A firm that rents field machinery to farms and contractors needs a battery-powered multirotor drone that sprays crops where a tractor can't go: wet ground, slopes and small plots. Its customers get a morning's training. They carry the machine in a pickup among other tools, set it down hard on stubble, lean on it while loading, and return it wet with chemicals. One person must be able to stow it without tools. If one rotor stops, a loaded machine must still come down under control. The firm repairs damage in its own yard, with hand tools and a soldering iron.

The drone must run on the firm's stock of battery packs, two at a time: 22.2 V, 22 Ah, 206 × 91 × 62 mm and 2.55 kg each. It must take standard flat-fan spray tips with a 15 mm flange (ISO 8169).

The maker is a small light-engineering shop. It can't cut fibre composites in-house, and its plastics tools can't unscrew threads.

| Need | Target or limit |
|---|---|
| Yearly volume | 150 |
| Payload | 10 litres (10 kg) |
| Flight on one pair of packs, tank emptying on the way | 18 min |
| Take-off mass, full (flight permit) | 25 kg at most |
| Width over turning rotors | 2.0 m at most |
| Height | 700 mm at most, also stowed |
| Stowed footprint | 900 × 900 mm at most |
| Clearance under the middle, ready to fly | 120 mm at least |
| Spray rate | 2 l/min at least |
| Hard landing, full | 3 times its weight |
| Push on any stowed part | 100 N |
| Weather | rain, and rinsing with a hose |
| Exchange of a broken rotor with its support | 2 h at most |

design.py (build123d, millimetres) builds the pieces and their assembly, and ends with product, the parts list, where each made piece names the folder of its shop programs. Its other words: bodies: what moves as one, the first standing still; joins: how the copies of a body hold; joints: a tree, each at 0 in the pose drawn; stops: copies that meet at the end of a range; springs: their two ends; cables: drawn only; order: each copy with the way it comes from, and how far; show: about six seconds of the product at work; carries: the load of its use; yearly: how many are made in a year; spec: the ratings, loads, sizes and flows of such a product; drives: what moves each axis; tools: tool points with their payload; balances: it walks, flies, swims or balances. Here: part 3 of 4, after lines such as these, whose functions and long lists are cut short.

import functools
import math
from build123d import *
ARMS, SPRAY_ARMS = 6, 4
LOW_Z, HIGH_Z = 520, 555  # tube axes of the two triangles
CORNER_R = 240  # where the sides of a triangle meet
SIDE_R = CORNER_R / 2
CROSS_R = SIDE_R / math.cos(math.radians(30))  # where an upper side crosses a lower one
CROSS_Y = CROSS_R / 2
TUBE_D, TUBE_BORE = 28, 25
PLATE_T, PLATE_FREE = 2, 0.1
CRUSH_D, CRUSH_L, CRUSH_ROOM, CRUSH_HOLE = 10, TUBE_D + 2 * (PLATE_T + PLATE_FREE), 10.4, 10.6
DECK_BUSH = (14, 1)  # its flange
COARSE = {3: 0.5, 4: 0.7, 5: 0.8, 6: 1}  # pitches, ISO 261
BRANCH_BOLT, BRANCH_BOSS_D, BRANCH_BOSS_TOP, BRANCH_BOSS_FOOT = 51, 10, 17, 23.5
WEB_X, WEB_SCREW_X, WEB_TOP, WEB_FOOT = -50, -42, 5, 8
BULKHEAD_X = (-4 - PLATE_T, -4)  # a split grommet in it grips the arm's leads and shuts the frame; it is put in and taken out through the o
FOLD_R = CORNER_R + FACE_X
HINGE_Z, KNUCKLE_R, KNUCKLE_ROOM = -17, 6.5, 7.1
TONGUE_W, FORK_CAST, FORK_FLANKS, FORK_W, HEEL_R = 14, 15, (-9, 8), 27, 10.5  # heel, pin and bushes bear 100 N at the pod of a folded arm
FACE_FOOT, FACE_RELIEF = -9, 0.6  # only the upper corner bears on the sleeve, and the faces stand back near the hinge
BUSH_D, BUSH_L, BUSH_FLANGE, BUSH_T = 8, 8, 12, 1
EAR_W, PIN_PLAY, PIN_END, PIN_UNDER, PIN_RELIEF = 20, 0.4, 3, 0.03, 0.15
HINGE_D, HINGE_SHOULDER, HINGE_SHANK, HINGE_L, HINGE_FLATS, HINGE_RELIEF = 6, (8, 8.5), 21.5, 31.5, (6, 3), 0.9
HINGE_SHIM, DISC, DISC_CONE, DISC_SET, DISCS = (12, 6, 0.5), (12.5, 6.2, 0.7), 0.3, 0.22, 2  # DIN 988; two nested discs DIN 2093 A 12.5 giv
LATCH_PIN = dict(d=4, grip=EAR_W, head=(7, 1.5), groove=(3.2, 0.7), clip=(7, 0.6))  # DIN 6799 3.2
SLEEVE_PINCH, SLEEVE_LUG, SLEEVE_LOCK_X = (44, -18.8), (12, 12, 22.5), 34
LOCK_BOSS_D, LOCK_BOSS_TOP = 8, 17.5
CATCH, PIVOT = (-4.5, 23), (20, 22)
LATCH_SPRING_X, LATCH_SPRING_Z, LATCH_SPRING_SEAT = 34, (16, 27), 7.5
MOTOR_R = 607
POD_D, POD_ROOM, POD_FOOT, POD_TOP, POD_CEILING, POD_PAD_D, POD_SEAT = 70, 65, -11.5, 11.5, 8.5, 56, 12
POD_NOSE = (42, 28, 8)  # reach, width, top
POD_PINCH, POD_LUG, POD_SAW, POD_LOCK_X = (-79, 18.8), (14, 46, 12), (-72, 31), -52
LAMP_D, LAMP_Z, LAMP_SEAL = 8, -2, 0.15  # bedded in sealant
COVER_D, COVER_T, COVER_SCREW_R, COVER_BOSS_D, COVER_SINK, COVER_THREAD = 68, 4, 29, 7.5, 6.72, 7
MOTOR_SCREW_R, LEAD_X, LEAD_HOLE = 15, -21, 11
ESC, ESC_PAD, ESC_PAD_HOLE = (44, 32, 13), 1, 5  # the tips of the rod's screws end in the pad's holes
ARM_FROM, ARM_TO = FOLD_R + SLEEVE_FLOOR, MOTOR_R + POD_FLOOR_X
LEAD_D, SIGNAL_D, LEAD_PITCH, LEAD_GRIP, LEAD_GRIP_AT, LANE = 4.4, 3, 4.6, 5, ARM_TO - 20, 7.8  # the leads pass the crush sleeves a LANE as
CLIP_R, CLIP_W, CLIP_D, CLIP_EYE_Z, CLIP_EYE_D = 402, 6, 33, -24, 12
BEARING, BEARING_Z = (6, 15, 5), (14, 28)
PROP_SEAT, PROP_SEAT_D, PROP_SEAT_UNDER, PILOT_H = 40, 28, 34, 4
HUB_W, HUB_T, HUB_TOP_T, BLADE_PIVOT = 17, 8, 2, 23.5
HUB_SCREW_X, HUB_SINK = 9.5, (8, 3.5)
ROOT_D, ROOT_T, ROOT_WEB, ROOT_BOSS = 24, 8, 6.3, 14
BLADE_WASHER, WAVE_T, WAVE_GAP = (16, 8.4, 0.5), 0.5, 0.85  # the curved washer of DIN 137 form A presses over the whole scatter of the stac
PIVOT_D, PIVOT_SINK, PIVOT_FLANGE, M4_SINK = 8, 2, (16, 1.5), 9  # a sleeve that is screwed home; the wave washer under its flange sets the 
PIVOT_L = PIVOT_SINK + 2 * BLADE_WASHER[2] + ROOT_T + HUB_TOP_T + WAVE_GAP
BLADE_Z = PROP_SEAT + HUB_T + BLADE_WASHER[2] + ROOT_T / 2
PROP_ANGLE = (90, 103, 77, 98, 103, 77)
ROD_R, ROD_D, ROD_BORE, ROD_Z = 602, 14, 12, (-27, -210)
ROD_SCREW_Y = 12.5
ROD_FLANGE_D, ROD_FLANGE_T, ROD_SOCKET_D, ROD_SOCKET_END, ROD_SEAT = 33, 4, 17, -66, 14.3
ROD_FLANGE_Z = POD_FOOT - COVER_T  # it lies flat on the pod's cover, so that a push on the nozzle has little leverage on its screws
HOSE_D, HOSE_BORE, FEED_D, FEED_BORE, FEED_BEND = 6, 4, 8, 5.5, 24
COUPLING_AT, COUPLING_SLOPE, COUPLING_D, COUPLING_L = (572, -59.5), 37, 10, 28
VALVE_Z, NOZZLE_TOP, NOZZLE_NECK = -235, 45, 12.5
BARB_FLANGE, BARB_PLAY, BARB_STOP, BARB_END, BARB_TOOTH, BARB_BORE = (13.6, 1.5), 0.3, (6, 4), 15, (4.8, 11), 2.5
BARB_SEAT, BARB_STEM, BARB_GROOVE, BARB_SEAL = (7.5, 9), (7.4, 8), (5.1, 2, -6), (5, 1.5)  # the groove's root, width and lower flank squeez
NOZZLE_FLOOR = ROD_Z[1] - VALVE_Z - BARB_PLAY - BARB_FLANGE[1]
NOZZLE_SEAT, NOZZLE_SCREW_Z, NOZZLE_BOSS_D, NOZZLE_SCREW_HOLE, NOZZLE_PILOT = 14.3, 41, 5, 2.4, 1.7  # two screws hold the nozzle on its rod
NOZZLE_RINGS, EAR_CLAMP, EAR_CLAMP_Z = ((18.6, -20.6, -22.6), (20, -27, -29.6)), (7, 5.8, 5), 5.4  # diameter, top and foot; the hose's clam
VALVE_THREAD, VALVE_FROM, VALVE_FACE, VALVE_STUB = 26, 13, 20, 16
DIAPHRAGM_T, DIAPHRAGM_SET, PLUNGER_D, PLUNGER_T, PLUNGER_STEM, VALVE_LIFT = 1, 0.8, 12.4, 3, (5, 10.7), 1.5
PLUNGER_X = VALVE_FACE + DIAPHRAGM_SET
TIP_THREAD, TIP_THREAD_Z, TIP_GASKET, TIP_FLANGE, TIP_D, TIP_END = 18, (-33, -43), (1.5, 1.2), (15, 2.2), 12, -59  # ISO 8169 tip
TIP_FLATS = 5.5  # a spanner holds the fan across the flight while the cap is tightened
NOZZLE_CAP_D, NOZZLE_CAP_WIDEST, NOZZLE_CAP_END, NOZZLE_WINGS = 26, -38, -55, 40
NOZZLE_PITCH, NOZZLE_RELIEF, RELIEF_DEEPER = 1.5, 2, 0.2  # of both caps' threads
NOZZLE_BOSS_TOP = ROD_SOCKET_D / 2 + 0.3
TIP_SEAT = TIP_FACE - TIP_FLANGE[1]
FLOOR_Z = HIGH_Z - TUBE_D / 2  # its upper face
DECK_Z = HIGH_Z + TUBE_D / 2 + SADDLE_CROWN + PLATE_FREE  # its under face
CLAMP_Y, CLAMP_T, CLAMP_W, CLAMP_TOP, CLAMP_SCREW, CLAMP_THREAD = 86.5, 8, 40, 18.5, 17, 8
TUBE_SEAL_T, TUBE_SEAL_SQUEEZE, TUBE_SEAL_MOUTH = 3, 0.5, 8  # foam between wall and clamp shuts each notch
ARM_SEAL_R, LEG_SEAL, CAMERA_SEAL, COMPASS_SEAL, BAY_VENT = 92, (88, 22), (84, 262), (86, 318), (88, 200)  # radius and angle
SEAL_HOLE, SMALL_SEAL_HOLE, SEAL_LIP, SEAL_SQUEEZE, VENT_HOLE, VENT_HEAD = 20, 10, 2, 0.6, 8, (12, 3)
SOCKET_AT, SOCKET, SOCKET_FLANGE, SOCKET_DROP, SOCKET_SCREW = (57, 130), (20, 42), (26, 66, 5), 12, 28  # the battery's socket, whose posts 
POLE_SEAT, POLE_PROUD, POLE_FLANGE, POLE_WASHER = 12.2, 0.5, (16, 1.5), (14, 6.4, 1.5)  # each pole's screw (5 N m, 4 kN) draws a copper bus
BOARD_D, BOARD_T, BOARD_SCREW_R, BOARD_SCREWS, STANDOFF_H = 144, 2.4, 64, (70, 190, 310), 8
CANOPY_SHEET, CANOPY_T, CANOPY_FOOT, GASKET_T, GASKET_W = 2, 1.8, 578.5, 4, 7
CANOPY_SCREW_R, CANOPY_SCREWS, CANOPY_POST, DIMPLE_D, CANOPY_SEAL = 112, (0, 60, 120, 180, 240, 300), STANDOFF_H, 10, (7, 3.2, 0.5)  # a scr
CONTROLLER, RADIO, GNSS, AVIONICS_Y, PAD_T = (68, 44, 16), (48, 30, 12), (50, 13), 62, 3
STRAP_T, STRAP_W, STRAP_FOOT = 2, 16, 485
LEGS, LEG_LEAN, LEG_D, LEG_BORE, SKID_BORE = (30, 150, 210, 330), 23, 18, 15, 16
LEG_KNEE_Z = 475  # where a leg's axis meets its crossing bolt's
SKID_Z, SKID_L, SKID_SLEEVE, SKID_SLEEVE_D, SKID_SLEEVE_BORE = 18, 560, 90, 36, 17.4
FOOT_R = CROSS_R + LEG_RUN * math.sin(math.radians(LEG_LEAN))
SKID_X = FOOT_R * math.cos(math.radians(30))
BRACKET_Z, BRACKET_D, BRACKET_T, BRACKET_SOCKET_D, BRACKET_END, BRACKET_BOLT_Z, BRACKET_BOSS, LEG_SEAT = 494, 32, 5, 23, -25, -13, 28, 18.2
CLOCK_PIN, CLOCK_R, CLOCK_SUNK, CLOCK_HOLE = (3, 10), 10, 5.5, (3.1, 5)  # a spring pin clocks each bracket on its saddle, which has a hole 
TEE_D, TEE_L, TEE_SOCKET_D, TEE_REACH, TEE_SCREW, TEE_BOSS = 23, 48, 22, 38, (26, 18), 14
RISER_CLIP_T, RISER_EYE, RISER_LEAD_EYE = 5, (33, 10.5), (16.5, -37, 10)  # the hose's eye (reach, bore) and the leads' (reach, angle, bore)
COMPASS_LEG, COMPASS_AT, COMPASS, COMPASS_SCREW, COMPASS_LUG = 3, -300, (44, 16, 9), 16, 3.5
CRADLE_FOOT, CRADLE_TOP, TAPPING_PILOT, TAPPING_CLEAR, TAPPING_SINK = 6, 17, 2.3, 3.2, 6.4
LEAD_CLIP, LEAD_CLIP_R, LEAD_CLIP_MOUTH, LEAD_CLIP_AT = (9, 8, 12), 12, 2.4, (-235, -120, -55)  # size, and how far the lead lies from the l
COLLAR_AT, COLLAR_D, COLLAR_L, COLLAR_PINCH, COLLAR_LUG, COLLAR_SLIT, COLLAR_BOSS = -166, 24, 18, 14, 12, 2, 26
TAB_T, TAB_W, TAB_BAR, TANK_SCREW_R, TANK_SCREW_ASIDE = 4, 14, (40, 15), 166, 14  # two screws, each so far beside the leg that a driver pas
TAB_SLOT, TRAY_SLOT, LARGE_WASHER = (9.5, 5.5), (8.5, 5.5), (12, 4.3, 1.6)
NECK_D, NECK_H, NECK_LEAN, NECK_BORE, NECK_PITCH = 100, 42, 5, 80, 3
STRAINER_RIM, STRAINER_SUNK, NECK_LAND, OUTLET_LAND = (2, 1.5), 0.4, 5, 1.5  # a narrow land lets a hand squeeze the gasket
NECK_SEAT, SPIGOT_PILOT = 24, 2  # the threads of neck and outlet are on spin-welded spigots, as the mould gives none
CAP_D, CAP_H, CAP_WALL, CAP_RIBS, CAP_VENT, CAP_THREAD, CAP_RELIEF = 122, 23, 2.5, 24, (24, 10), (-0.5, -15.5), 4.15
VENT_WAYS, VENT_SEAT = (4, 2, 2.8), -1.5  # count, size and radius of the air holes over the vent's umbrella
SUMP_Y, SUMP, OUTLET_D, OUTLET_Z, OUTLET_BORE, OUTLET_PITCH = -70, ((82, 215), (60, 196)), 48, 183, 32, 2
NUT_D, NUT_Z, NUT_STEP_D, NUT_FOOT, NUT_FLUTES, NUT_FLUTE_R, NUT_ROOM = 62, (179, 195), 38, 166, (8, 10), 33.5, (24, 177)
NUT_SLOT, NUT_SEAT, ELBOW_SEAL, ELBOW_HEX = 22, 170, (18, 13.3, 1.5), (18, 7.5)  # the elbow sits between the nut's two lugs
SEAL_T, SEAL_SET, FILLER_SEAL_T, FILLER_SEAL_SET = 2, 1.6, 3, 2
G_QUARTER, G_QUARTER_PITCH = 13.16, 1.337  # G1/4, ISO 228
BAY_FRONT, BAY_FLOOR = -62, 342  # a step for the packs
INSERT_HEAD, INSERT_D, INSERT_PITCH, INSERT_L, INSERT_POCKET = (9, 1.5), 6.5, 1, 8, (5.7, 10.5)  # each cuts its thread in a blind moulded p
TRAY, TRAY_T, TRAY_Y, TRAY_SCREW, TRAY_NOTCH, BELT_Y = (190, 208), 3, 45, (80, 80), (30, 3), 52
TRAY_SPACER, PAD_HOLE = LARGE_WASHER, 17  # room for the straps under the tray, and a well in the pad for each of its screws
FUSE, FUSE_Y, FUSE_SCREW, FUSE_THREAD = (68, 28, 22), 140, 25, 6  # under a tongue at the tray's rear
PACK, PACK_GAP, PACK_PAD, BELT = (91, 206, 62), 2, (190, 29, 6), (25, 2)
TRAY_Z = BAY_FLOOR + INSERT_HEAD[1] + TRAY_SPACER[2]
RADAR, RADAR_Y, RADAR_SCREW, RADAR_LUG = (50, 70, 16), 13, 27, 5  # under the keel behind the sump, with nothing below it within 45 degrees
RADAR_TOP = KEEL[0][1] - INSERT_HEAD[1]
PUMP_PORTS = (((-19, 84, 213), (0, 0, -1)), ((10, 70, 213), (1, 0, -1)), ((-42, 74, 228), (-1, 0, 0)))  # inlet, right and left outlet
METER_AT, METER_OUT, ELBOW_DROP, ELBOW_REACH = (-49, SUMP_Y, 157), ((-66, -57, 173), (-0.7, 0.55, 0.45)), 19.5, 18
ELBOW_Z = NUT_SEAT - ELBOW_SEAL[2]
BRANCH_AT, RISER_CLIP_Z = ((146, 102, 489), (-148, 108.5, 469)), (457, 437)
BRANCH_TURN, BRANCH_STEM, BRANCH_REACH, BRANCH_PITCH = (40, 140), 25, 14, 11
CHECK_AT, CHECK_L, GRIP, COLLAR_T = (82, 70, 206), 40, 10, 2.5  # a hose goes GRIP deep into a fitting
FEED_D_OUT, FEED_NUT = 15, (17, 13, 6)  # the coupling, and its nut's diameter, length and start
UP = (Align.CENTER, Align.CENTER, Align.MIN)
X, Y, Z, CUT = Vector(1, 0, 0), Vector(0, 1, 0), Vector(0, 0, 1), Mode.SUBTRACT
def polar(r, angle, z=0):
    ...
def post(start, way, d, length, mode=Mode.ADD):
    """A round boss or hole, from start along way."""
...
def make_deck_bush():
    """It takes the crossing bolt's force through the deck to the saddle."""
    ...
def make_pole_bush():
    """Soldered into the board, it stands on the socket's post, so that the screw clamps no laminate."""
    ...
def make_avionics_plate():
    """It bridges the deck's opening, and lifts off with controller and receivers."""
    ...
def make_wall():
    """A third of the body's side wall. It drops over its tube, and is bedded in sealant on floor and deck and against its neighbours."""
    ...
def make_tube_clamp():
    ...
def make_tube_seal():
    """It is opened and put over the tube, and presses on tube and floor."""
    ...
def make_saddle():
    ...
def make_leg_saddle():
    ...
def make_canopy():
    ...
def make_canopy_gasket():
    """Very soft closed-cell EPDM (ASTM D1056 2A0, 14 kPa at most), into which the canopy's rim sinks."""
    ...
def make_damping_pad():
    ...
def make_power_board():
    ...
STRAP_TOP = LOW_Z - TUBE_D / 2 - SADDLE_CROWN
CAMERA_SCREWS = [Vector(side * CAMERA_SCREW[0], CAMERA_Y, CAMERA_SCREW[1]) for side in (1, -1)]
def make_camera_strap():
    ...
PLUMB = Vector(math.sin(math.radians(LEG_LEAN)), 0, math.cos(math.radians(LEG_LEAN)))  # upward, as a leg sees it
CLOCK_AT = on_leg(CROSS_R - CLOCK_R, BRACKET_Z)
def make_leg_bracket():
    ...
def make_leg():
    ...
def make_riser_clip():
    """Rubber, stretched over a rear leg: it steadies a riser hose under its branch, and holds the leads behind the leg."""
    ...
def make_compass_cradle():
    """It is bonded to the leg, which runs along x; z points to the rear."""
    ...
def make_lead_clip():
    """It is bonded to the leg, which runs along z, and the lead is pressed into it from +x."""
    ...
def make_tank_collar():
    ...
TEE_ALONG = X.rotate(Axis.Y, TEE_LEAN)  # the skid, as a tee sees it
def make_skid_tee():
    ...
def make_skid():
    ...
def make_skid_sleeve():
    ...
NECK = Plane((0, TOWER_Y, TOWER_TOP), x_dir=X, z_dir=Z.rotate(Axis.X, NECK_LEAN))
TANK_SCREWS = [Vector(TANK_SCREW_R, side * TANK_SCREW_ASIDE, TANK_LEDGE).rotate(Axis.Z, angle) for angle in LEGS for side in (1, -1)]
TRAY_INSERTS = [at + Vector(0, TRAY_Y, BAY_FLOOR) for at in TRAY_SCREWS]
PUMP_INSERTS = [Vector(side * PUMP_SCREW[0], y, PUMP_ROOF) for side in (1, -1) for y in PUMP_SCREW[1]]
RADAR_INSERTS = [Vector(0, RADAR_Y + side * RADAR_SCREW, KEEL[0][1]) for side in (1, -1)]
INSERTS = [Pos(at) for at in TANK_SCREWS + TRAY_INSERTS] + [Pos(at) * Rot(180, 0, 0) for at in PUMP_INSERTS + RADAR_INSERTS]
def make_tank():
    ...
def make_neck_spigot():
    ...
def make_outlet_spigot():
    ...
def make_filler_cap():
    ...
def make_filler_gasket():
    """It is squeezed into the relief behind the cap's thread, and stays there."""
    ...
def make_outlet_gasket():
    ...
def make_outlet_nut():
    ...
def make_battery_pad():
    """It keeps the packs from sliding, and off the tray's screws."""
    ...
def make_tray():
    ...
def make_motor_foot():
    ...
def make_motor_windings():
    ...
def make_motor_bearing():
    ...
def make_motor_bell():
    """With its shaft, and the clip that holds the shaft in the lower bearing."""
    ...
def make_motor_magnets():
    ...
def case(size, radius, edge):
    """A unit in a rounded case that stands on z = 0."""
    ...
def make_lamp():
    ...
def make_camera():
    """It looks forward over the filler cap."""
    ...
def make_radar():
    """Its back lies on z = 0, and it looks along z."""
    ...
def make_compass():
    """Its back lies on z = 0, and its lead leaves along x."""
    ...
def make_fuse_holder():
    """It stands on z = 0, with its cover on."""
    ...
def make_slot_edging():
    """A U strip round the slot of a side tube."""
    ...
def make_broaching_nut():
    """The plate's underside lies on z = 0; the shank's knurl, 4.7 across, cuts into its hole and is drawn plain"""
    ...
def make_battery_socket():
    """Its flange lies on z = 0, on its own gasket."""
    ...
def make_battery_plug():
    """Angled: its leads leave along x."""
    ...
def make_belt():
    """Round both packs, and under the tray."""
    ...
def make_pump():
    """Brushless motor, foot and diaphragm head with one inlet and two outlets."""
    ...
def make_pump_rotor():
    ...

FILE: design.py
def make_flow_meter():
    """Its stem goes into the elbow."""
    centre, (out, way) = Vector(METER_AT), METER_OUT
    stem, tilt = Vector(GRIP - ELBOW_REACH, SUMP_Y, ELBOW_Z - ELBOW_DROP), Plane(Vector(METER_AT), x_dir=X.rotate(Axis.Y, 10), z_dir=Z.rotate(Axis.Y, 10))
    with BuildPart() as meter:
        with Locations(tilt):
            Cylinder(14.5, 34)
        for z in (-17, 11):
            with BuildSketch(tilt.offset(z)):
                RectangleRounded(31, 31, 4)
            extrude(amount=5)
            with Locations(tilt.offset(z - 1.5)):
                with GridLocations(24, 24, 2, 2):
                    Cylinder(2.2, 8, align=UP)
        post(stem, -X, FEED_D, 20)
        post(stem - X * (GRIP + COLLAR_T + 1), -X, 14, 20)
        post(out, -Vector(way), 13, 18)
        with Locations(tilt):
            Cylinder(11.5, 22, mode=CUT)
        post(stem, -X, FEED_BORE, 36, CUT)
        post(out, -Vector(way), FEED_D, GRIP, CUT)
        post(out, -Vector(way), FEED_BORE, (Vector(out) - centre).length, CUT)
    return meter.part


def make_elbow():
    """Screwed in from below, with its mouth to the left."""
    stud = NUT_ROOM[1] - ELBOW_Z
    with BuildPart() as elbow:
        post((0, 0, 0), Z, G_QUARTER, stud)
        with BuildSketch():
            RegularPolygon(ELBOW_HEX[0] / 2, 6, major_radius=False)
        extrude(amount=-ELBOW_HEX[1])
        post((0, 0, -ELBOW_HEX[1]), -Z, 17, ELBOW_DROP + 11 - ELBOW_HEX[1])
        fillet(elbow.faces().sort_by(Axis.Z)[0].edges(), 6)
        post((0, 0, -ELBOW_DROP), -X, 14, ELBOW_REACH)
        post((0, 0, stud), -Z, 6.5, ELBOW_DROP + stud + 4, CUT)
        post((0, 0, -ELBOW_DROP), -X, FEED_BORE, ELBOW_REACH, CUT)
        post((-ELBOW_REACH, 0, -ELBOW_DROP), X, FEED_D, GRIP, CUT)
    return elbow.part


def inline_fitting(length, d, hose, bore):
    """A push-in fitting along z with a socket at each end."""
    h, r = length / 2, d / 2
    half = [(bore / 2, h - GRIP), (hose / 2, h - GRIP), (hose / 2, h), (r - 0.6, h), (r, h - 0.6), (r, h - GRIP - 1), (r - 1.2, h - GRIP - 2.5)]
    with BuildPart() as fitting:
        turned(half + [(x, -z) for x, z in half[::-1]])
    return fitting.part


def make_branch():
    """A push-in branch elbow: the feed comes from below, and two hoses leave along x."""
    with BuildPart() as branch_elbow:
        post((0, 0, 0), -Z, 13, BRANCH_STEM)
        with BuildSketch(Plane.YZ.offset(-7)):
            SlotCenterToCenter(BRANCH_PITCH, 10.5)
        extrude(amount=BRANCH_REACH + 7)
        post((0, 0, -BRANCH_STEM), Z, FEED_D, GRIP, CUT)
        post((0, 0, -BRANCH_STEM), Z, FEED_BORE, BRANCH_STEM, CUT)
        block((-3.5, 3.5), both(BRANCH_PITCH + 5), both(5), CUT)
        for side in (1, -1):
            post((BRANCH_REACH, side * BRANCH_PITCH / 2, 0), -X, HOSE_D + 0.2, GRIP, CUT)
            post((BRANCH_REACH, side * BRANCH_PITCH / 2, 0), -X, HOSE_BORE, BRANCH_REACH, CUT)
    return branch_elbow.part


def hose(edges, d, bore):
    path = Wire(edges)
    with BuildPart() as tube:
        with BuildSketch(Plane(path @ 0, z_dir=path % 0)):
            Circle(d / 2)
            Circle(bore / 2, mode=CUT)
        sweep(path=path)
    return tube.part


def feed_hose(start, corners, end):
    """From the floor of one fitting's socket round the corners to the floor of another's; each is its mouth and the way out of it."""
    a, b = [Vector(at) - Vector(way).normalized() * GRIP for at, way in (start, end)]
    with BuildLine() as path:
        FilletPolyline(a, *corners, b, radius=FEED_BEND)
    return hose(path.edges(), FEED_D, FEED_BORE)


def before(mouth, distance):
    return Vector(mouth[0]) + Vector(mouth[1]).normalized() * distance


CHECK_ENDS = [(Vector(CHECK_AT) + X * side * CHECK_L / 2, X * side) for side in (-1, 1)]
BRANCH_INLETS = [(Vector(at) - Z * BRANCH_STEM, -Z) for at in BRANCH_AT]
COUPLING_WAY = X.rotate(Axis.Y, COUPLING_SLOPE)
COUPLING_MIDDLE = Vector(COUPLING_AT[0], 0, COUPLING_AT[1])


def make_suction_hose():
    return feed_hose(METER_OUT, [before(METER_OUT, 34), (-89, 84, 188), before(PUMP_PORTS[0], 25)], PUMP_PORTS[0])


def make_delivery_hose():
    return feed_hose(PUMP_PORTS[1], [before(PUMP_PORTS[1], 28), before(CHECK_ENDS[0], 9)], CHECK_ENDS[0])


def make_right_riser():
    return feed_hose(CHECK_ENDS[1], [before(CHECK_ENDS[1], 21), (146, 172, 256), (147, 172, 345), before(BRANCH_INLETS[0], 44)], BRANCH_INLETS[0])


def make_left_riser():
    return feed_hose(PUMP_PORTS[2], [before(PUMP_PORTS[2], 28), (-146, 172, 268), (-148, 172, 330), before(BRANCH_INLETS[1], 28)], BRANCH_INLETS[1])


def make_rod_hose():
    """From the coupling, in through the rod's slot and down to the barb."""
    radius, start = 3 * HOSE_D, COUPLING_MIDDLE + COUPLING_WAY * (COUPLING_L / 2 - GRIP)
    knee = start + COUPLING_WAY * ((ROD_R - radius * (1 + COUPLING_WAY.Z) - start.X) / COUPLING_WAY.X)
    plumb = Vector(ROD_R, 0, knee.Z - radius * COUPLING_WAY.X)
    return hose([Edge.make_line(start, knee), Edge.make_tangent_arc(knee, COUPLING_WAY, plumb), Edge.make_line(plumb, (ROD_R, 0, VALVE_Z + NOZZLE_FLOOR + BARB_STOP[1] + 0.5))], HOSE_D, HOSE_BORE)


def make_spray_tip():
    """z = 0 is the flange's lower face."""
    end = TIP_END - TIP_SEAT
    with BuildPart() as tip:
        turned([(3, TIP_FLANGE[1]), (TIP_FLANGE[0] / 2, TIP_FLANGE[1]), (TIP_FLANGE[0] / 2, 0), (TIP_D / 2, 0), (TIP_D / 2, end + 4.5), (3.5, end + 3), (3, end), (0.5, end), (0.5, end + 3), (3, end + 7)])
        extrude(outline([(-1, end), (1, end), (0, end + 2)], Plane.XZ), 5, both=True, mode=CUT)  # the slit that spreads the fan
        for side in (1, -1):
            block((side * TIP_FLATS / 2, side * TIP_D), both(2 * TIP_D), (end, NOZZLE_CAP_END - TIP_SEAT), CUT)
    return tip.part


def make_ear_clamp():
    with BuildPart() as clamp:
        add(ring(*EAR_CLAMP))
        block((EAR_CLAMP[1] / 2 + 0.3, EAR_CLAMP[0] / 2 + 1.8), both(3), (0, EAR_CLAMP[2]))
    return clamp.part


def strainer(bore, depth, floor, windows):
    """A basket that hangs by its rim, between spigot and gasket."""
    r, rim = bore / 2 - 0.3, STRAINER_RIM[1]
    with BuildPart() as basket:
        turned([(r - 1.2, 0), (r + STRAINER_RIM[0], 0), (r + STRAINER_RIM[0], -rim), (r, -rim), (floor / 2, -depth), (0, -depth), (0, 1 - depth), (floor / 2 - 1, 1 - depth), (r - 1.2, -rim)])
        with Locations((0, 0, -0.55 * depth)):
            with PolarLocations(r - 6, windows):
                Box(16, 1.7 * floor / windows, 0.65 * depth, mode=CUT)
    return basket.part

def make_cap_vent():
    """Air comes in under its hood, and down the holes over the umbrella."""
    (ways, d, radius), r, top = VENT_WAYS, CAP_VENT[1] / 2, CAP_WALL
    with BuildPart() as vent:
        turned([(0.8, VENT_SEAT), (r - 0.2, VENT_SEAT), (r + 0.6, 0), (r, 0), (r, top), (CAP_VENT[0] / 2 - 1, top), (CAP_VENT[0] / 2 - 1, top + 1.2), (CAP_VENT[0] / 2 - 3, top + 2.2),
                (0, top + 2.6), (0, 1.5), (0.8, 1.5)])
        with Locations((0, 0, VENT_SEAT)):
            with PolarLocations(radius, ways):
                Cylinder(d / 2, top + 1 - VENT_SEAT, align=UP, mode=CUT)
        with Locations((0, 0, top)):
            with PolarLocations(radius + CAP_VENT[0] / 4, ways):
                Box(CAP_VENT[0] / 2, d + 1, 1, align=UP, mode=CUT)
    return vent.part


def make_vent_umbrella():
    """On the tank's side of the holes: vacuum lifts it, and liquid presses it shut."""
    r = CAP_VENT[1] / 2 - 0.5
    with BuildPart() as umbrella:
        turned([(0, 1.5), (0.8, 1.5), (0.8, VENT_SEAT), (r, VENT_SEAT), (r, VENT_SEAT - 0.3), (0, VENT_SEAT - 1.2)])
    return umbrella.part


def make_insert():
    with BuildPart() as insert:
        post((0, 0, 0), -Z, INSERT_D, INSERT_L)
        chamfer(insert.edges().sort_by(Axis.Z)[0], INSERT_PITCH / 2)
        post((0, 0, 0), Z, *INSERT_HEAD)
        post((0, 0, INSERT_HEAD[1]), -Z, 4, INSERT_HEAD[1] + INSERT_L, CUT)
    return insert.part


def lead_seal(hole, ways, squeeze=0):
    """A split grommet, which its hole presses shut on each lead. The panel's upper face lies on z = 0, and the ways lie along y."""
    with BuildPart() as seal:
        with Locations((0, 0, SEAL_LIP / 2), (0, 0, -PLATE_T - SEAL_LIP / 2)):
            Cylinder(hole / 2 + SEAL_LIP, SEAL_LIP)
        fillet(seal.edges(), 0.4 * SEAL_LIP)
        post((0, 0, 0), -Z, hole + 2 * squeeze, PLATE_T)
        for k, d in enumerate(ways):
            post((0, (k - (len(ways) - 1) / 2) * LEAD_PITCH, SEAL_LIP), -Z, d, PLATE_T + 2 * SEAL_LIP, CUT)
    return seal.part


def make_bay_vent():
    """Its membrane lets the sealed bay, and the barometer in it, breathe. The floor's upper face lies on z = 0."""
    r, head, under = VENT_HOLE / 2, VENT_HEAD[0] / 2, -PLATE_T - VENT_HEAD[1]
    with BuildPart() as vent:
        turned([(0, under), (head - 1, under), (head, under + 1), (head, -PLATE_T), (r, -PLATE_T), (r, 0), (r + 0.5, 0), (r - 0.3, 2), (r - 1.2, 2), (r - 1.2, under + 1), (0, under + 1)])
        with Locations((0, 0, under + 1)):
            with PolarLocations(head / 2, 4):
                Box(head + 1, 2, 0.8, align=UP, mode=CUT)
    return vent.part


def make_disc_spring():
    """Drawn unloaded; the nut presses it nearly flat."""
    (d, bore, thickness), cone = DISC, DISC_CONE
    with BuildPart() as disc:
        turned([(d / 2, 0), (d / 2, thickness), (bore / 2, thickness + cone), (bore / 2, cone)])
    return disc.part


def make_spring_pin():
    """ISO 8752, as it sits in its hole."""
    (d, length), wall = CLOCK_PIN, 0.6
    with BuildPart() as pin:
        Cylinder(d / 2, length, align=UP)
        chamfer(pin.edges().filter_by(GeomType.CIRCLE), wall, wall / 2)
        Cylinder(d / 2 - wall, length, align=UP, mode=CUT)
        block(both(0.6 * wall), (-d, 0), (0, length), CUT)
    return pin.part


def make_skid_plug():
    r = SKID_BORE / 2
    ribs = [p for z in (-2, -5.5, -9) for p in ((r - 0.3, z), (r + 0.3, z), (r - 0.3, z - 2.5))]
    with BuildPart() as plug:
        turned([(0, 2.5), (LEG_D / 2, 2.5), (LEG_D / 2 + 1, 0), (r - 0.3, 0), *ribs, (r - 2.5, -11.5), (r - 2.5, 0), (0, 0)])
    return plug.part


def make_standoff():
    flats = 5.5
    with BuildPart() as standoff:
        Cylinder(0.59 * flats, STANDOFF_H, align=UP)
        chamfer(standoff.edges().filter_by(GeomType.CIRCLE), 0.08 * flats)
        with BuildSketch():
            RegularPolygon(flats / 2, 6, major_radius=False, rotation=30)
        extrude(amount=STANDOFF_H, mode=Mode.INTERSECT)
        post((0, 0, 0), Z, 3, STANDOFF_H, CUT)
    return standoff.part


def make_bush():
    with BuildPart() as bush:
        r, bore, end = BUSH_D / 2, HINGE_D / 2, BUSH_T - BUSH_L
        turned([(bore, BUSH_T), (BUSH_FLANGE / 2, BUSH_T), (BUSH_FLANGE / 2, 0), (r, 0), (r, end + 0.5), (r - 0.3, end), (bore, end)])
    return bush.part


def e_clip(pin):
    (d, thickness), root = pin["clip"], pin["groove"][0]
    with BuildPart() as clip:
        with BuildSketch():
            Circle(d / 2)
            Circle(root / 2, mode=CUT)
            with Locations((d / 2, 0)):
                Rectangle(d, 0.84 * root, mode=CUT)
        extrude(amount=thickness)
    return clip.part


def screw(d, length, head, socket):
    """The head's outline (radius, height) from its bearing face, and its hexagon across flats."""
    with BuildPart() as part:
        top = head[-1][1]
        turned([(0, -length), (0.38 * d, -length), (d / 2, 0.12 * d - length), (d / 2, head[0][1]), *[p for p in head if p[0] != d / 2], (0, top)])
        with BuildSketch(Plane.XY.offset(top)):
            RegularPolygon(socket / 2, 6, major_radius=False)
        extrude(amount=-0.4 * d, mode=CUT)
    return part.part


def cap_screw(d, length):
    r, key = {3: (2.75, 2.5), 4: (3.5, 3), 5: (4.25, 4), 6: (5, 5)}[d]
    return screw(d, length, [(r, 0), (r, 0.9 * d), (0.9 * r, d)], key)


def button_screw(d, length):
    r = 0.95 * d
    return screw(d, length, [(r, 0), (r, 0.08 * d), (0.9 * r, 0.22 * d), (0.7 * r, 0.41 * d), (0.42 * r, 0.55 * d)], {3: 2, 4: 2.5}[d])


def sunk_screw(d, length):
    return screw(d, length, [(d / 2, -0.62 * d), (1.12 * d, 0)], {3: 2, 4: 2.5}[d])


def tapping_screw(d, length):
    r = 0.95 * d
    with BuildPart() as part:
        turned([(0, -length), (0.1 * d, -length), (d / 2, 0.8 * d - length), (d / 2, 0), (r, 0), (r, 0.48 * d), (0.63 * d, 0.83 * d), (0, 0.83 * d)])
    return part.part


def lock_nut(d):
    flats, metal, height = {4: (7, 3.2, 5), 5: (8, 4.7, 6.2), 6: (10, 5.2, 7)}[d]
    with BuildPart() as nut:
        with BuildSketch():
            RegularPolygon(flats / 2, 6, major_radius=False)
        extrude(amount=metal)
        Cylinder(0.45 * flats, height, align=UP)
        Cylinder(d / 2, height, align=UP, mode=CUT)
    return nut.part


# ---- Where the copies stand

def seat(at, way=Z):
    """A place whose z points along way: for a screw, out of the work."""
    return Plane(Vector(at), z_dir=way).location


def within(frames, *places):
    return [frame * place for frame in frames for place in places]


def placed(piece, places):
    return [place * piece for place in places]


def pin_place(at, pin):
    return Pos(at[0], -pin["grip"] / 2, at[1]) * ON_Y


def clip_place(at, pin, way):
    """In the pin's groove; the clip comes from above (1) or from below (-1)."""
    return pin_place(at, pin) * Pos(0, 0, pin["grip"] + PIN_PLAY + 0.05) * Rot(0, 0, 90 * way)


def riser_clip_place(k):
    """Square to a rear leg, with its eye on the hose."""
    hose_at = Vector(*BRANCH_AT[k][:2], RISER_CLIP_Z[k])
    centre = FEET[k] + LEG_WAYS[k] * (hose_at - FEET[k]).dot(LEG_WAYS[k])
    return Plane(centre, x_dir=hose_at - centre, z_dir=LEG_WAYS[k] * (-1, 1)[k]).location


def lifted(points, z, way=Z):
    return [seat(Vector(at) + Z * z, way) for at in points]


FLIP, ON_X, ON_Y = Rot(180, 0, 0), Rot(0, 90, 0), Rot(-90, 0, 0)
ARM = [Pos(0, 0, HIGH_Z if k % 2 else LOW_Z) * Rot(0, 0, 60 * k) for k in range(ARMS)]
SIDE = [arm * Rot(0, 0, -60) for arm in ARM]  # the side whose tube brings that arm's leads
CORNER, FOLD, POD = within(ARM, Pos(CORNER_R, 0, 0)), within(ARM, Pos(FOLD_R, 0, 0)), within(ARM, Pos(MOTOR_R, 0, 0))
ROTOR = [pod * Rot(0, 0, angle) for pod, angle in zip(POD, PROP_ANGLE)]
PIVOTS = within(ROTOR, Pos(BLADE_PIVOT, 0, 0), Rot(0, 0, 180) * Pos(BLADE_PIVOT, 0, 0))
BLADES = within(PIVOTS, Pos(0, 0, BLADE_Z))
SPRAY = ARM[:SPRAY_ARMS]
ROD, NOZZLE = within(SPRAY, Pos(ROD_R, 0, 0)), within(SPRAY, Pos(ROD_R, 0, VALVE_Z))
VALVE, COUPLING = within(NOZZLE, ON_X), within(SPRAY, seat(COUPLING_MIDDLE, COUPLING_WAY))
LEG = [Rot(0, 0, angle) * Pos(CROSS_R, 0, LEG_KNEE_Z) * Rot(0, -LEG_LEAN, 0) for angle in LEGS]
FEET = [polar(FOOT_R, angle, SKID_Z) for angle in LEGS]
LEG_WAYS = [PLUMB.rotate(Axis.Y, -2 * LEG_LEAN).rotate(Axis.Z, angle) for angle in LEGS]
TEE = [Plane(at, x_dir=Y * math.copysign(1, at.Y) - way * (way.Y * math.copysign(1, at.Y)), z_dir=way).location for at, way in zip(FEET, LEG_WAYS)]
SKID_ENDS = [seat((a * SKID_X, b * SKID_L / 2, SKID_Z), Y * b) for a in (1, -1) for b in (1, -1)]
SKIDS = [Plane((side * SKID_X, -SKID_L / 2, SKID_Z), x_dir=(way.X, 0, way.Z), z_dir=Y).location for side, way in zip((1, -1), LEG_WAYS)]
LEG_BACK = Plane(LEG[COMPASS_LEG].position, x_dir=Y - LEG_WAYS[COMPASS_LEG] * LEG_WAYS[COMPASS_LEG].Y, z_dir=LEG_WAYS[COMPASS_LEG]).location  # x points to the rear
CRADLE = LEG_BACK * Plane(Z * COMPASS_AT, x_dir=Z, z_dir=X).location
RISER_CLIPS = [riser_clip_place(k) for k in (0, 1)]
UPPER_AT = [Pos(at) * Rot(0, 0, 120 * ((k + 1) // 2)) for k, at in enumerate(CROSSINGS)]  # y runs along the upper tube
LOWER_AT = [Pos(at) * Rot(0, 0, 60 + 120 * (k // 2)) for k, at in enumerate(CROSSINGS)]
LEG_CROSSINGS, END_CROSSINGS = (0, 2, 3, 5), (1, 4)
THIRDS = [Rot(0, 0, 120 * k) for k in range(3)]
BRANCHES = [Pos(at) * Rot(0, 0, turn) for at, turn in zip(BRANCH_AT, BRANCH_TURN)]
SOCKET_PLACE = Rot(0, 0, SOCKET_AT[1]) * Pos(SOCKET_AT[0], 0, FLOOR_Z)
FILLER = NECK.location * Pos(0, 0, NECK_H + FILLER_SEAL_SET)
DECK_TOP, BOARD_Z, TRAY_TOP = DECK_Z + PLATE_T, FLOOR_Z + STANDOFF_H, TRAY_Z + TRAY_T
UNDER_FLOOR, HUB_Z = FLOOR_Z - PLATE_T, PROP_SEAT + HUB_T
HUB_TOP_Z = BLADE_Z + ROOT_T / 2 + BLADE_WASHER[2]
BRIDGE_TOP, CANOPY_SEAT = DECK_TOP + PLATE_T, DECK_TOP + CANOPY_POST + CANOPY_SHEET
END_BOLTS = [CROSSINGS[k] + Z * z for k, z in zip(END_CROSSINGS, (STRAP_TOP, STRAP_TOP - STRAP_T))]
FUSE_PLACE = Pos(0, TRAY_Y + FUSE_Y, TRAY_Z) * FLIP
OUTLET = Pos(0, SUMP_Y, 0)
ELBOW_MOUTH = Vector(-ELBOW_REACH, SUMP_Y, ELBOW_Z - ELBOW_DROP)
HINGE, SHIM_Y = within(FOLD, Pos(0, 0, HINGE_Z) * ON_Y), -TONGUE_W / 2 - BUSH_T - HINGE_SHIM[2]
SEAL_PLACES = [Pos(polar(r, angle, FLOOR_Z)) * Rot(0, 0, angle) for r, angle in ARM_SEALS] + [Pos(polar(*LEG_SEAL, FLOOR_Z))]
CORNER_SEALS = within(CORNER, Pos(BULKHEAD_X[1], 0, 0) * ON_X)
RADAR_PLACE = Pos(0, RADAR_Y, RADAR_TOP) * FLIP

if __name__ == "__main__":
    assembly = Compound(children=[
        *placed(make_floor(), [Pos(0, 0, UNDER_FLOOR)]),  # Floor
        *placed(make_side_tube(), within(SIDE, Pos(SIDE_R, 0, 0))),  # Side tube
        *placed(make_crush_sleeve(), within(SIDE, *[Pos(SIDE_R, side * CROSS_Y, -CRUSH_L / 2) for side in (1, -1)])),  # Crush sleeve
        *placed(make_slot_edging(), within(SIDE, Pos(SIDE_R, 0, 0))),  # Slot edging
        *placed(make_lower_corner(), CORNER),  # Lower corner
        *placed(make_upper_corner(), CORNER),  # Upper corner
        *placed(button_screw(3, 4), within(CORNER, seat(*port(1)), seat(*port(-1)))),  # Port screw
        *placed(button_screw(4, 40), within(CORNER, Pos(branch(BRANCH_BOLT, 1, BRANCH_BOSS_TOP)), Pos(branch(BRANCH_BOLT, -1, BRANCH_BOSS_TOP)))),  # Corner bolt
        *placed(cap_screw(4, 12), within(CORNER, Pos(WEB_SCREW_X, 0, WEB_TOP))),  # Corner screw
        *placed(make_latch_pin(), within(FOLD, pin_place(CATCH, LATCH_PIN))),  # Catch pin
        *placed(e_clip(LATCH_PIN), within(FOLD, clip_place(CATCH, LATCH_PIN, 1))),  # Catch clip
        *placed(make_hinge_pin(), within(HINGE, Pos(0, 0, SHIM_Y))),  # Hinge pin
        *placed(ring(*HINGE_SHIM), within(HINGE, Pos(0, 0, SHIM_Y))),  # Hinge shim
        *placed(make_disc_spring(), within(HINGE, *[Pos(0, 0, FORK_W / 2 + k * DISC[2]) for k in range(DISCS)])),  # Hinge disc spring
        *placed(lock_nut(6), within(HINGE, Pos(0, 0, FORK_W / 2 + DISCS * DISC[2] + DISC_CONE - DISC_SET))),  # Hinge nut
        *placed(make_bush(), within(FOLD, *[seat((0, side * TONGUE_W / 2, HINGE_Z), Y * side) for side in (1, -1)])),  # Hinge bush
        *placed(make_sleeve(), FOLD),  # Arm sleeve
        *placed(make_fold_liner(), within(FOLD, Pos(FACE_RELIEF, 0, 0) * ON_X)),  # Fold liner
        *placed(cap_screw(3, 12), within(FOLD, seat((SLEEVE_PINCH[0], -SLEEVE_LUG[1] / 2, SLEEVE_PINCH[1]), -Y))),  # Sleeve pinch screw
        *placed(button_screw(3, 5), within(FOLD, *[seat((SLEEVE_LOCK_X, side * LOCK_BOSS_TOP, 0), Y * side) for side in (1, -1)])),  # Sleeve lock screw
        *placed(make_latch(), FOLD),  # Latch
        *placed(make_latch_pin(), within(FOLD, pin_place(PIVOT, LATCH_PIN))),  # Latch pin
        *placed(e_clip(LATCH_PIN), within(FOLD, clip_place(PIVOT, LATCH_PIN, 1))),  # Latch clip
        *placed(make_latch_spring(), within(FOLD, Pos(LATCH_SPRING_X, 0, LATCH_SPRING_Z[0]))),  # Latch spring
        *placed(make_arm_tube(), within(ARM, Pos(ARM_FROM, 0, 0))),  # Arm tube
        *placed(make_lead_grommet(), within(ARM, Pos(LEAD_GRIP_AT - LEAD_GRIP / 2, 0, 0) * ON_X * Rot(0, 0, 90))),  # Lead grommet
        *placed(make_hose_clip(), within(SPRAY, Pos(CLIP_R - CLIP_W / 2, 0, 0) * Plane.YZ.location)),  # Hose clip
        *placed(make_pod(), POD),  # Motor pod
        *placed(cap_screw(4, 12), within(POD, *[Pos(POD_PINCH[0], side * POD_PINCH[1], POD_LUG[2] / 2) for side in (1, -1)])),  # Pod pinch screw
        *placed(button_screw(3, 5), within(POD, Pos(POD_LOCK_X, 0, LOCK_BOSS_TOP))),  # Pod lock screw
        *placed(make_lamp(), within(POD, Pos(POD_NOSE[0] + LAMP_SEAL, 0, LAMP_Z) * ON_X)),  # Position lamp
        *placed(make_pod_cover(), within(POD, Pos(0, 0, POD_FOOT))),  # Pod cover
        *placed(sunk_screw(3, 8), within(POD, *[seat(polar(COVER_SCREW_R, 45 + 90 * k, POD_FOOT - COVER_T), -Z) for k in range(4)])),  # Cover screw
        *placed(make_thermal_pad(), within(POD, Pos(0, 0, POD_FOOT))),  # Thermal pad
        *placed(case(ESC, 4, 1), within(POD, Pos(0, 0, POD_FOOT + ESC_PAD))),  # Speed controller
        *placed(make_motor_foot(), POD),  # Motor foot
        *placed(make_motor_windings(), POD),  # Motor stator
        *placed(make_motor_bearing(), within(POD, *[Pos(0, 0, z) for z in BEARING_Z])),  # Motor bearing
        *placed(make_motor_bell(), ROTOR),  # Motor bell
        *placed(make_motor_magnets(), ROTOR),  # Motor magnets
        *placed(button_screw(4, 8), within(POD, *[seat(polar(MOTOR_SCREW_R, 45 + 90 * k, POD_CEILING), -Z) for k in range(4)])),  # Motor screw, thread lock
        *placed(make_lower_hub(), within(ROTOR, Pos(0, 0, PROP_SEAT))),  # Lower hub plate
        *placed(button_screw(4, 10), within(ROTOR, *[Pos(side * HUB_SCREW_X, 0, HUB_Z - HUB_SINK[1]) for side in (1, -1)])),  # Hub screw, thread lock
        *placed(ring(*BLADE_WASHER), within(PIVOTS, Pos(0, 0, HUB_Z), Pos(0, 0, BLADE_Z + ROOT_T / 2))),  # Blade washer
        *placed(make_left_blade(), [at for k, at in enumerate(BLADES) if k // 2 % 2 == 0]),  # Left propeller blade
        *placed(make_right_blade(), [at for k, at in enumerate(BLADES) if k // 2 % 2 == 1]),  # Right propeller blade
        *placed(make_upper_hub(), within(ROTOR, Pos(0, 0, HUB_TOP_Z))),  # Upper hub plate
        *placed(ring(*BLADE_WASHER[:2], WAVE_T), within(PIVOTS, Pos(0, 0, HUB_TOP_Z + HUB_TOP_T))),  # Wave washer
        *placed(make_blade_pivot(), within(PIVOTS, Pos(0, 0, HUB_Z - PIVOT_SINK))),  # Blade pivot
        *placed(sunk_screw(4, 20), within(PIVOTS, Pos(0, 0, HUB_Z - PIVOT_SINK + PIVOT_L + PIVOT_FLANGE[1]))),  # Pivot screw, thread lock
        *placed(make_rod_socket(), ROD),  # Rod socket
        *placed(button_screw(4, 8), within(ROD, *[seat((0, side * ROD_SCREW_Y, ROD_FLANGE_Z - ROD_FLANGE_T), -Z) for side in (1, -1)])),  # Rod screw
        *placed(make_rod(), ROD),  # Spray rod
        *placed(make_nozzle_body(), NOZZLE),  # Nozzle body
        *placed(tapping_screw(2.2, 4.5), within(NOZZLE, *[seat((0, side * NOZZLE_BOSS_TOP, NOZZLE_SCREW_Z), Y * side) for side in (1, -1)])),  # Nozzle screw
        *placed(make_barb_seal(), within(NOZZLE, Pos(0, 0, NOZZLE_FLOOR + BARB_GROOVE[2] + BARB_GROOVE[1] / 2))),  # Barb seal
        *placed(make_hose_barb(), within(NOZZLE, Pos(0, 0, NOZZLE_FLOOR))),  # Hose barb
        *placed(make_ear_clamp(), within(NOZZLE, Pos(0, 0, NOZZLE_FLOOR + EAR_CLAMP_Z))),  # Hose clamp
        *placed(make_diaphragm(), within(VALVE, Pos(0, 0, VALVE_FACE - (DIAPHRAGM_T - DIAPHRAGM_SET) / 2))),  # Valve diaphragm
        *placed(make_valve_plunger(), within(VALVE, Pos(0, 0, PLUNGER_X))),  # Valve plunger
        *placed(make_valve_spring(), within(VALVE, Pos(0, 0, PLUNGER_X + PLUNGER_T))),  # Valve spring
        *placed(make_valve_cap(), VALVE),  # Valve cap
        *placed(make_tip_gasket(), within(NOZZLE, Pos(0, 0, TIP_THREAD_Z[1] - sum(TIP_GASKET) / 2))),  # Tip gasket
        *placed(make_spray_tip(), [at * Pos(0, 0, TIP_SEAT) * Rot(0, 0, 90 - 60 * k) for k, at in enumerate(NOZZLE)]),  # Spray tip
        *placed(make_nozzle_cap(), NOZZLE),  # Nozzle cap
        *placed(make_rod_hose(), SPRAY),  # Rod hose
        *placed(inline_fitting(COUPLING_L, COUPLING_D, HOSE_D, HOSE_BORE), COUPLING),  # Hose coupling
        *placed(ring(HOSE_D + 3.5, HOSE_D + 0.2, COLLAR_T), within(COUPLING, Pos(0, 0, COUPLING_L / 2), FLIP * Pos(0, 0, COUPLING_L / 2))),  # Coupling collar
        *placed(make_tube_seal(), within(THIRDS, *[Pos(SIDE_R, y, HIGH_Z) * Plane.XZ.location for y in (CLAMP_Y + TUBE_SEAL_SQUEEZE, TUBE_SEAL_T - CLAMP_Y - TUBE_SEAL_SQUEEZE)])),  # Tube seal
        *placed(make_tube_clamp(), within(THIRDS, *[Pos(SIDE_R, y, HIGH_Z) * Plane.XZ.location for y in (CLAMP_Y + CLAMP_T, -CLAMP_Y)])),  # Tube clamp
        *placed(button_screw(3, 8), lifted(CLAMP_SCREWS, UNDER_FLOOR, -Z)),  # Clamp screw
        *placed(make_wall(), within(THIRDS, Pos(0, 0, FLOOR_Z))),  # Body wall
        *placed(tapping_screw(2.9, 9.5), lifted(WALL_SCREWS, UNDER_FLOOR, -Z)),  # Wall screw
        *placed(lead_seal(SEAL_HOLE, (LEAD_D, SIGNAL_D, LEAD_D), SEAL_SQUEEZE), SEAL_PLACES + CORNER_SEALS),  # Lead seal
        *placed(lead_seal(SMALL_SEAL_HOLE, (SIGNAL_D,)), [Pos(polar(*at, FLOOR_Z)) for at in (CAMERA_SEAL, COMPASS_SEAL)]),  # Single lead seal
        *placed(make_bay_vent(), [Pos(polar(*BAY_VENT, FLOOR_Z))]),  # Bay vent
        *placed(make_battery_socket(), [SOCKET_PLACE]),  # Battery socket
        *placed(make_battery_plug(), [SOCKET_PLACE]),  # Battery plug
        *placed(make_standoff(), lifted(BOARD_POSTS, FLOOR_Z) + lifted(CANOPY_POSTS, DECK_TOP)),  # Standoff
        *placed(button_screw(3, 6), lifted(BOARD_POSTS + SOCKET_SCREWS, UNDER_FLOOR, -Z)),  # Plate screw
        *placed(button_screw(3, 5), lifted(CANOPY_POSTS, DECK_Z, -Z)),  # Deck screw
        *placed(make_power_board(), [Pos(0, 0, BOARD_Z)]),  # Power board
        *placed(button_screw(3, 6), lifted(BOARD_POSTS, BOARD_Z + BOARD_T)),  # Board screw
        *placed(make_pole_bush(), lifted(POLES, BOARD_Z + BOARD_T)),  # Pole bush
        *placed(ring(*POLE_WASHER), lifted(POLES, BOARD_Z + BOARD_T + POLE_FLANGE[1])),  # Pole spring washer
        *placed(cap_screw(6, 12), lifted(POLES, BOARD_Z + BOARD_T + POLE_FLANGE[1] + POLE_WASHER[2])),  # Pole screw
        *placed(make_saddle(), within(UPPER_AT, Pos(0, 0, HIGH_Z) * FLIP) + within(LOWER_AT, Pos(0, 0, LOW_Z) * FLIP) + [LOWER_AT[k] * Pos(0, 0, LOW_Z) for k in END_CROSSINGS]),  # Saddle
        *placed(make_leg_saddle(), [LOWER_AT[k] * Pos(0, 0, LOW_Z) for k in LEG_CROSSINGS]),  # Leg saddle
        *placed(make_deck(), [Pos(0, 0, DECK_Z)]),  # Deck
        *placed(make_deck_bush(), lifted(CROSSINGS, DECK_TOP)),  # Deck bush
        *placed(cap_screw(5, 100), lifted([CROSSINGS[k] for k in LEG_CROSSINGS], DECK_TOP + DECK_BUSH[1])),  # Leg crossing bolt
        *placed(cap_screw(5, 90), lifted([CROSSINGS[k] for k in END_CROSSINGS], DECK_TOP + DECK_BUSH[1])),  # End crossing bolt
        *placed(ring(15, 5.3, 2), lifted(END_BOLTS, 0, -Z) + lifted(END_BOLTS, -2, -Z)),  # Heavy washer
        *placed(lock_nut(5), lifted(END_BOLTS, -4, -Z)),  # Crossing nut
        *placed(make_broaching_nut(), lifted(BRIDGE_SCREWS, DECK_Z)),  # Deck nut
        *placed(make_avionics_plate(), [Pos(0, 0, DECK_TOP)]),  # Avionics plate
        *placed(button_screw(3, 6), lifted(BRIDGE_SCREWS, BRIDGE_TOP)),  # Avionics screw
        *placed(make_damping_pad(), [Pos(0, 0, BRIDGE_TOP)]),  # Damping pad
        *placed(case(CONTROLLER, 4, 2), [Pos(0, 0, BRIDGE_TOP + PAD_T)]),  # Flight controller
        *placed(case((GNSS[0], GNSS[0], GNSS[1]), GNSS[0] / 2 - 1, 4), [Pos(0, AVIONICS_Y, BRIDGE_TOP)]),  # Satellite receiver
        *placed(case(RADIO, 2, 1), [Pos(0, -AVIONICS_Y, BRIDGE_TOP)]),  # Radio receiver
        *placed(make_canopy_gasket(), [Pos(0, 0, DECK_TOP)]),  # Canopy gasket
        *placed(make_canopy(), [Pos()]),  # Canopy
        *placed(ring(*CANOPY_SEAL), lifted(CANOPY_POSTS, CANOPY_SEAT)),  # Canopy seal washer
        *placed(button_screw(3, 6), lifted(CANOPY_POSTS, CANOPY_SEAT + CANOPY_SEAL[2])),  # Canopy screw
        *placed(make_camera_strap(), [Pos()]),  # Camera strap
        *placed(make_camera(), [Pos()]),  # Camera
        *placed(button_screw(3, 6), [seat(at - Y * STRAP_T, -Y) for at in CAMERA_SCREWS]),  # Camera screw
        *placed(make_leg_bracket(), LEG),  # Leg bracket
        *placed(make_spring_pin(), within(LEG, seat(CLOCK_AT - PLUMB * CLOCK_SUNK, PLUMB))),  # Bracket pin
        *placed(make_leg(), LEG),  # Leg
        *placed(button_screw(4, 35), within(LEG, seat((0, -BRACKET_BOSS / 2, BRACKET_BOLT_Z), -Y))),  # Leg bolt
        *placed(lock_nut(4), within(LEG, seat((0, BRACKET_BOSS / 2, BRACKET_BOLT_Z), Y))),  # Leg nut
        *placed(make_tank_collar(), LEG),  # Tank collar
        *placed(make_compass_cradle(), [CRADLE]),  # Compass cradle
        *placed(make_compass(), [CRADLE * Pos(0, 0, CRADLE_TOP)]),  # Compass
        *placed(tapping_screw(2.9, 9.5), [CRADLE * Pos(side * COMPASS_SCREW, 0, CRADLE_TOP + COMPASS_LUG) for side in (1, -1)]),  # Compass screw

        *placed(make_lead_clip(), [LEG_BACK * Pos(0, 0, z) for z in LEAD_CLIP_AT]),  # Lead clip
        *placed(make_riser_clip(), within(RISER_CLIPS, Pos(0, 0, -RISER_CLIP_T / 2))),  # Riser clip
        *placed(cap_screw(3, 12), within(LEG, seat((COLLAR_PINCH, -COLLAR_LUG / 2, COLLAR_AT), -Y))),  # Collar pinch screw
        *placed(button_screw(3, 5), within(LEG, *[seat((0, side * COLLAR_BOSS / 2, COLLAR_AT), Y * side) for side in (1, -1)])),  # Collar lock screw
        *placed(make_skid_tee(), TEE),  # Skid tee
        *placed(button_screw(4, 8), within(TEE, seat((TEE_BOSS, 0, TEE_SCREW[0]), X), seat(TEE_ALONG * TEE_SCREW[1] + TEE_ALONG.cross(Y) * TEE_BOSS, TEE_ALONG.cross(Y)))),  # Tee screw, thread lock
        *placed(make_skid(), SKIDS),  # Skid
        *placed(make_skid_sleeve(), within(SKID_ENDS, Pos(0, 0, -SKID_SLEEVE))),  # Skid sleeve
        *placed(make_skid_plug(), SKID_ENDS),  # Skid plug
        *placed(make_tank(), [Pos()]),  # Tank
        *placed(make_neck_spigot(), [NECK.location * Pos(0, 0, NECK_SEAT)]),  # Neck spigot
        *placed(make_outlet_spigot(), [OUTLET * Pos(0, 0, SUMP[1][1]) * FLIP]),  # Outlet spigot
        *placed(make_insert(), INSERTS),  # Tank insert
        *placed(ring(*LARGE_WASHER), lifted(TANK_SCREWS, INSERT_HEAD[1] + TAB_T) + lifted(TRAY_INSERTS, TRAY_TOP - BAY_FLOOR)),  # Large washer
        *placed(button_screw(4, 12), lifted(TANK_SCREWS, INSERT_HEAD[1] + TAB_T + LARGE_WASHER[2])),  # Tank screw
        *placed(strainer(NECK_BORE, 42, 56, 8), [NECK.location * Pos(0, 0, NECK_H - STRAINER_SUNK)]),  # Filler strainer
        *placed(make_filler_gasket(), [FILLER * Pos(0, 0, -(FILLER_SEAL_T + FILLER_SEAL_SET) / 2)]),  # Filler gasket
        *placed(make_filler_cap(), [FILLER]),  # Filler cap
        *placed(make_cap_vent(), [FILLER]),  # Cap vent
        *placed(make_vent_umbrella(), [FILLER]),  # Vent umbrella
        *placed(make_outlet_gasket(), [OUTLET * Pos(0, 0, OUTLET_Z - (SEAL_T + SEAL_SET) / 2)]),  # Outlet gasket
        *placed(make_outlet_nut(), [OUTLET]),  # Outlet nut
        *placed(strainer(OUTLET_BORE, 32, 24, 6), [OUTLET * Pos(0, 0, OUTLET_Z + STRAINER_SUNK) * FLIP]),  # Outlet strainer
        *placed(make_elbow(), [OUTLET * Pos(0, 0, ELBOW_Z)]),  # Outlet elbow
        *placed(ring(*ELBOW_SEAL), [OUTLET * Pos(0, 0, ELBOW_Z)]),  # Elbow seal
        *placed(ring(FEED_D + 5, FEED_D + 0.2, COLLAR_T), [seat(ELBOW_MOUTH, -X)]),  # Elbow collar
        *placed(make_flow_meter(), [Pos()]),  # Flow meter
        *placed(make_pump(), [Pos()]),  # Pump
        *placed(make_pump_rotor(), [Pos()]),  # Pump rotor
        *placed(button_screw(4, 12), lifted(PUMP_INSERTS, -INSERT_HEAD[1] - 5, -Z)),  # Pump screw
        *placed(make_radar(), [RADAR_PLACE]),  # Height radar
        *placed(button_screw(4, 12), lifted(RADAR_INSERTS, -INSERT_HEAD[1] - RADAR_LUG, -Z)),  # Radar screw
        *placed(make_suction_hose(), [Pos()]),  # Suction hose
        *placed(make_delivery_hose(), [Pos()]),  # Delivery hose
        *placed(inline_fitting(CHECK_L, FEED_D_OUT, FEED_D, FEED_BORE), [seat(CHECK_AT, X)]),  # Feed coupling
        *placed(ring(FEED_NUT[0], FEED_D_OUT, FEED_NUT[1]), [seat(Vector(CHECK_AT) + X * FEED_NUT[2], X)]),  # Feed nut
        *placed(ring(FEED_D + 5, FEED_D + 0.2, COLLAR_T), [seat(*end) for end in CHECK_ENDS]),  # Feed collar
        *placed(make_right_riser(), [Pos()]),  # Right riser hose
        *placed(make_left_riser(), [Pos()]),  # Left riser hose
        *placed(make_branch(), BRANCHES),  # Hose branch
        *placed(ring(HOSE_D + 4, HOSE_D + 0.2, COLLAR_T), within(BRANCHES, *[seat((BRANCH_REACH, side * BRANCH_PITCH / 2, 0), X) for side in (1, -1)])),  # Branch collar
        *placed(ring(*TRAY_SPACER), lifted(TRAY_INSERTS, INSERT_HEAD[1])),  # Tray spacer
        *placed(make_tray(), [Pos(0, TRAY_Y, TRAY_Z)]),  # Battery tray
        *placed(button_screw(4, 12), lifted(TRAY_INSERTS, TRAY_TOP - BAY_FLOOR + LARGE_WASHER[2])),  # Tray screw
        *placed(make_fuse_holder(), [FUSE_PLACE]),  # Main fuse
        *placed(sunk_screw(4, 8), lifted([at + Y * TRAY_Y for at in FUSE_SCREWS], TRAY_TOP)),  # Fuse screw
        *placed(make_battery_pad(), [Pos(0, TRAY_Y + side * TRAY_SCREW[1], TRAY_TOP) for side in (1, -1)]),  # Battery pad
        *placed(case(PACK, 3, 2), [Pos(side * (PACK[0] + PACK_GAP) / 2, TRAY_Y, TRAY_TOP + PACK_PAD[2]) for side in (1, -1)]),  # Battery pack
        *placed(make_belt(), [Pos(0, TRAY_Y + side * BELT_Y, TRAY_Z) for side in (1, -1)]),  # Battery strap
    ])


# ---- The product

def n(name, k, each=1):
    """The copies of a piece that belong to the k-th arm, leg or the like."""
    return [f"{name}-{k * each + i + 1}" for i in range(each)]


def one(name, k=0):
    return f"{name}-{k + 1}"


def point(place, at=(0, 0, 0)):
    return [round(v, 3) for v in (place * Pos(Vector(at))).position]


def heading(place, way):
    return [round(v, 5) for v in (place * Pos(Vector(way).normalized())).position - place.position]


def thread(male, d, pitch, start, end):
    return {"male": male, "d": d, "pitch": pitch, "from": list(Vector(start)), "to": list(Vector(end))}


def made(folder, material, finish, **more):
    return {"folder": folder, "material": material, "finish": finish, **more}


def unit(name, material, finish, grams, **more):
    return {"bought": name, "material": material, "finish": finish, "grams": grams, **more}


def standard(name, finish="stainless steel"):
    return {"bought": name, "finish": finish}


CAST, BAR, GEAR, NYLON, LAMINATE = "aluminium A356", "aluminium 6061-T6", "aluminium 7075-T6", "PA6-GF30", "phenolic laminate"
SILVER, DARK, BLACK, CARBON, BLUE, NATURAL = "#d4d6d8 paint", "#333436 paint", "#111112 plastic", "#2b2c2e plastic", "#34429a plastic", "#d9dcdd plastic"
MOTOR = "brushless outrunner motor 6015, 180 KV, 12S, 2000 W, sensorless, with two sealed bearings"
PUMP = "diaphragm pump with brushless motor 48 V 60 W, 5 L/min, 5 bar, and its controller"
ELBOW, COUPLER, FEED_COUPLER = "push-in elbow G1/4 for 8 mm hose", "push-in straight coupling for 6 mm hose", "push-in straight coupling for 8 mm hose"
BRANCH, CONNECTOR = "push-in branch elbow, 8 mm to two 6 mm hoses", "two-pole anti-spark battery connector, 300 A, keyed, IP67"
VENT = "snap-in tank vent for a 10 mm hole, with hood and an umbrella valve that opens inward at 10 mbar"
CARBON_TUBE = f"carbon fibre tube {TUBE_D} x {TUBE_BORE} with an outer glass ply, cut and drilled to drawing"

# Every screw that goes into metal and has no lock nut is put in with thread lock, but for the canopy's
PIECES = {
    "Floor": made("floor", LAMINATE, "#8d9094 plastic"),
    "Deck": made("deck", LAMINATE, CARBON),
    "Avionics plate": made("avionics_plate", LAMINATE, CARBON),
    "Battery tray": made("battery_tray", LAMINATE, CARBON),
    "Body wall": made("body_wall", "ASA", "#8d9094 plastic"),
    "Canopy": made("canopy", "ASA", "#c3cfdc plastic"),
    "Canopy gasket": made("canopy_gasket", "foam", "#a9b0b8 rubber"),
    "Damping pad": made("damping_pad", "foam", "dark grey rubber"),
    "Battery pad": made("battery_pad", "rubber EPDM", "black rubber"),
    "Lead grommet": made("lead_grommet", "foam", "dark grey rubber"),
    "Fold liner": made("fold_liner", "rubber EPDM", "black rubber"),
    "Tube seal": made("tube_seal", "foam", "#8d9094 rubber"),
    "Power board": made("power_board", "FR4", "green"),
    "Tube clamp": made("tube_clamp", BAR, "aluminium"),
    "Saddle": made("saddle", "aluminium 6063-T6", "black anodised"),
    "Leg saddle": made("leg_saddle", "aluminium 6063-T6", "black anodised"),
    "Crush sleeve": made("crush_sleeve", BAR, "black anodised"),
    "Deck bush": made("deck_bush", "stainless steel 303", "stainless steel"),
    "Pole bush": made("pole_bush", "copper", "tin"),
    "Compass cradle": made("compass_cradle", "PA12", BLACK),
    "Lead clip": made("lead_clip", "PA12", BLACK),
    "Camera strap": made("camera_strap", "aluminium 5052-H32", "black anodised"),
    "Lower corner": made("lower_corner", CAST, SILVER),
    "Upper corner": made("upper_corner", CAST, SILVER),
    "Arm sleeve": made("arm_sleeve", CAST, SILVER),
    "Hinge pin": made("hinge_pin", "stainless steel 420", "stainless steel", threads=[thread(True, HINGE_D, COARSE[HINGE_D], Z * HINGE_SHANK, Z * HINGE_L)]),
    **{name: made("latch_pin", "stainless steel 420", "stainless steel") for name in ("Catch pin", "Latch pin")},
    "Latch": made("latch", "aluminium 7075-T6", "aluminium"),
    "Latch spring": made("latch_spring", "stainless steel 304", "stainless steel"),
    "Hose clip": made("hose_clip", "rubber EPDM", "black rubber"),
    "Riser clip": made("riser_clip", "rubber EPDM", "black rubber"),
    "Motor pod": made("motor_pod", CAST, DARK),
    "Pod cover": made("pod_cover", BAR, DARK),
    "Lower hub plate": made("lower_hub_plate", BAR, "grey anodised"),
    "Upper hub plate": made("upper_hub_plate", BAR, "grey anodised"),
    "Blade pivot": made("blade_pivot", "stainless steel 303", "stainless steel"),
    "Left propeller blade": made("left_blade", NYLON, "#33363b plastic"),
    "Right propeller blade": made("right_blade", NYLON, "#33363b plastic"),
    "Rod socket": made("rod_socket", BAR, "black anodised"),
    "Spray rod": made("spray_rod", GEAR, "black anodised"),
    "Nozzle body": made("nozzle_body", NYLON, BLACK, threads=[thread(True, VALVE_THREAD, NOZZLE_PITCH, X * VALVE_FROM, X * VALVE_FACE), thread(True, TIP_THREAD, NOZZLE_PITCH, Z * TIP_THREAD_Z[0], Z * TIP_THREAD_Z[1])]),
    "Valve cap": made("valve_cap", "PP-GF30", BLACK, threads=[thread(False, VALVE_THREAD, NOZZLE_PITCH, Z * VALVE_FROM, Z * (PLUNGER_X - NOZZLE_RELIEF))]),
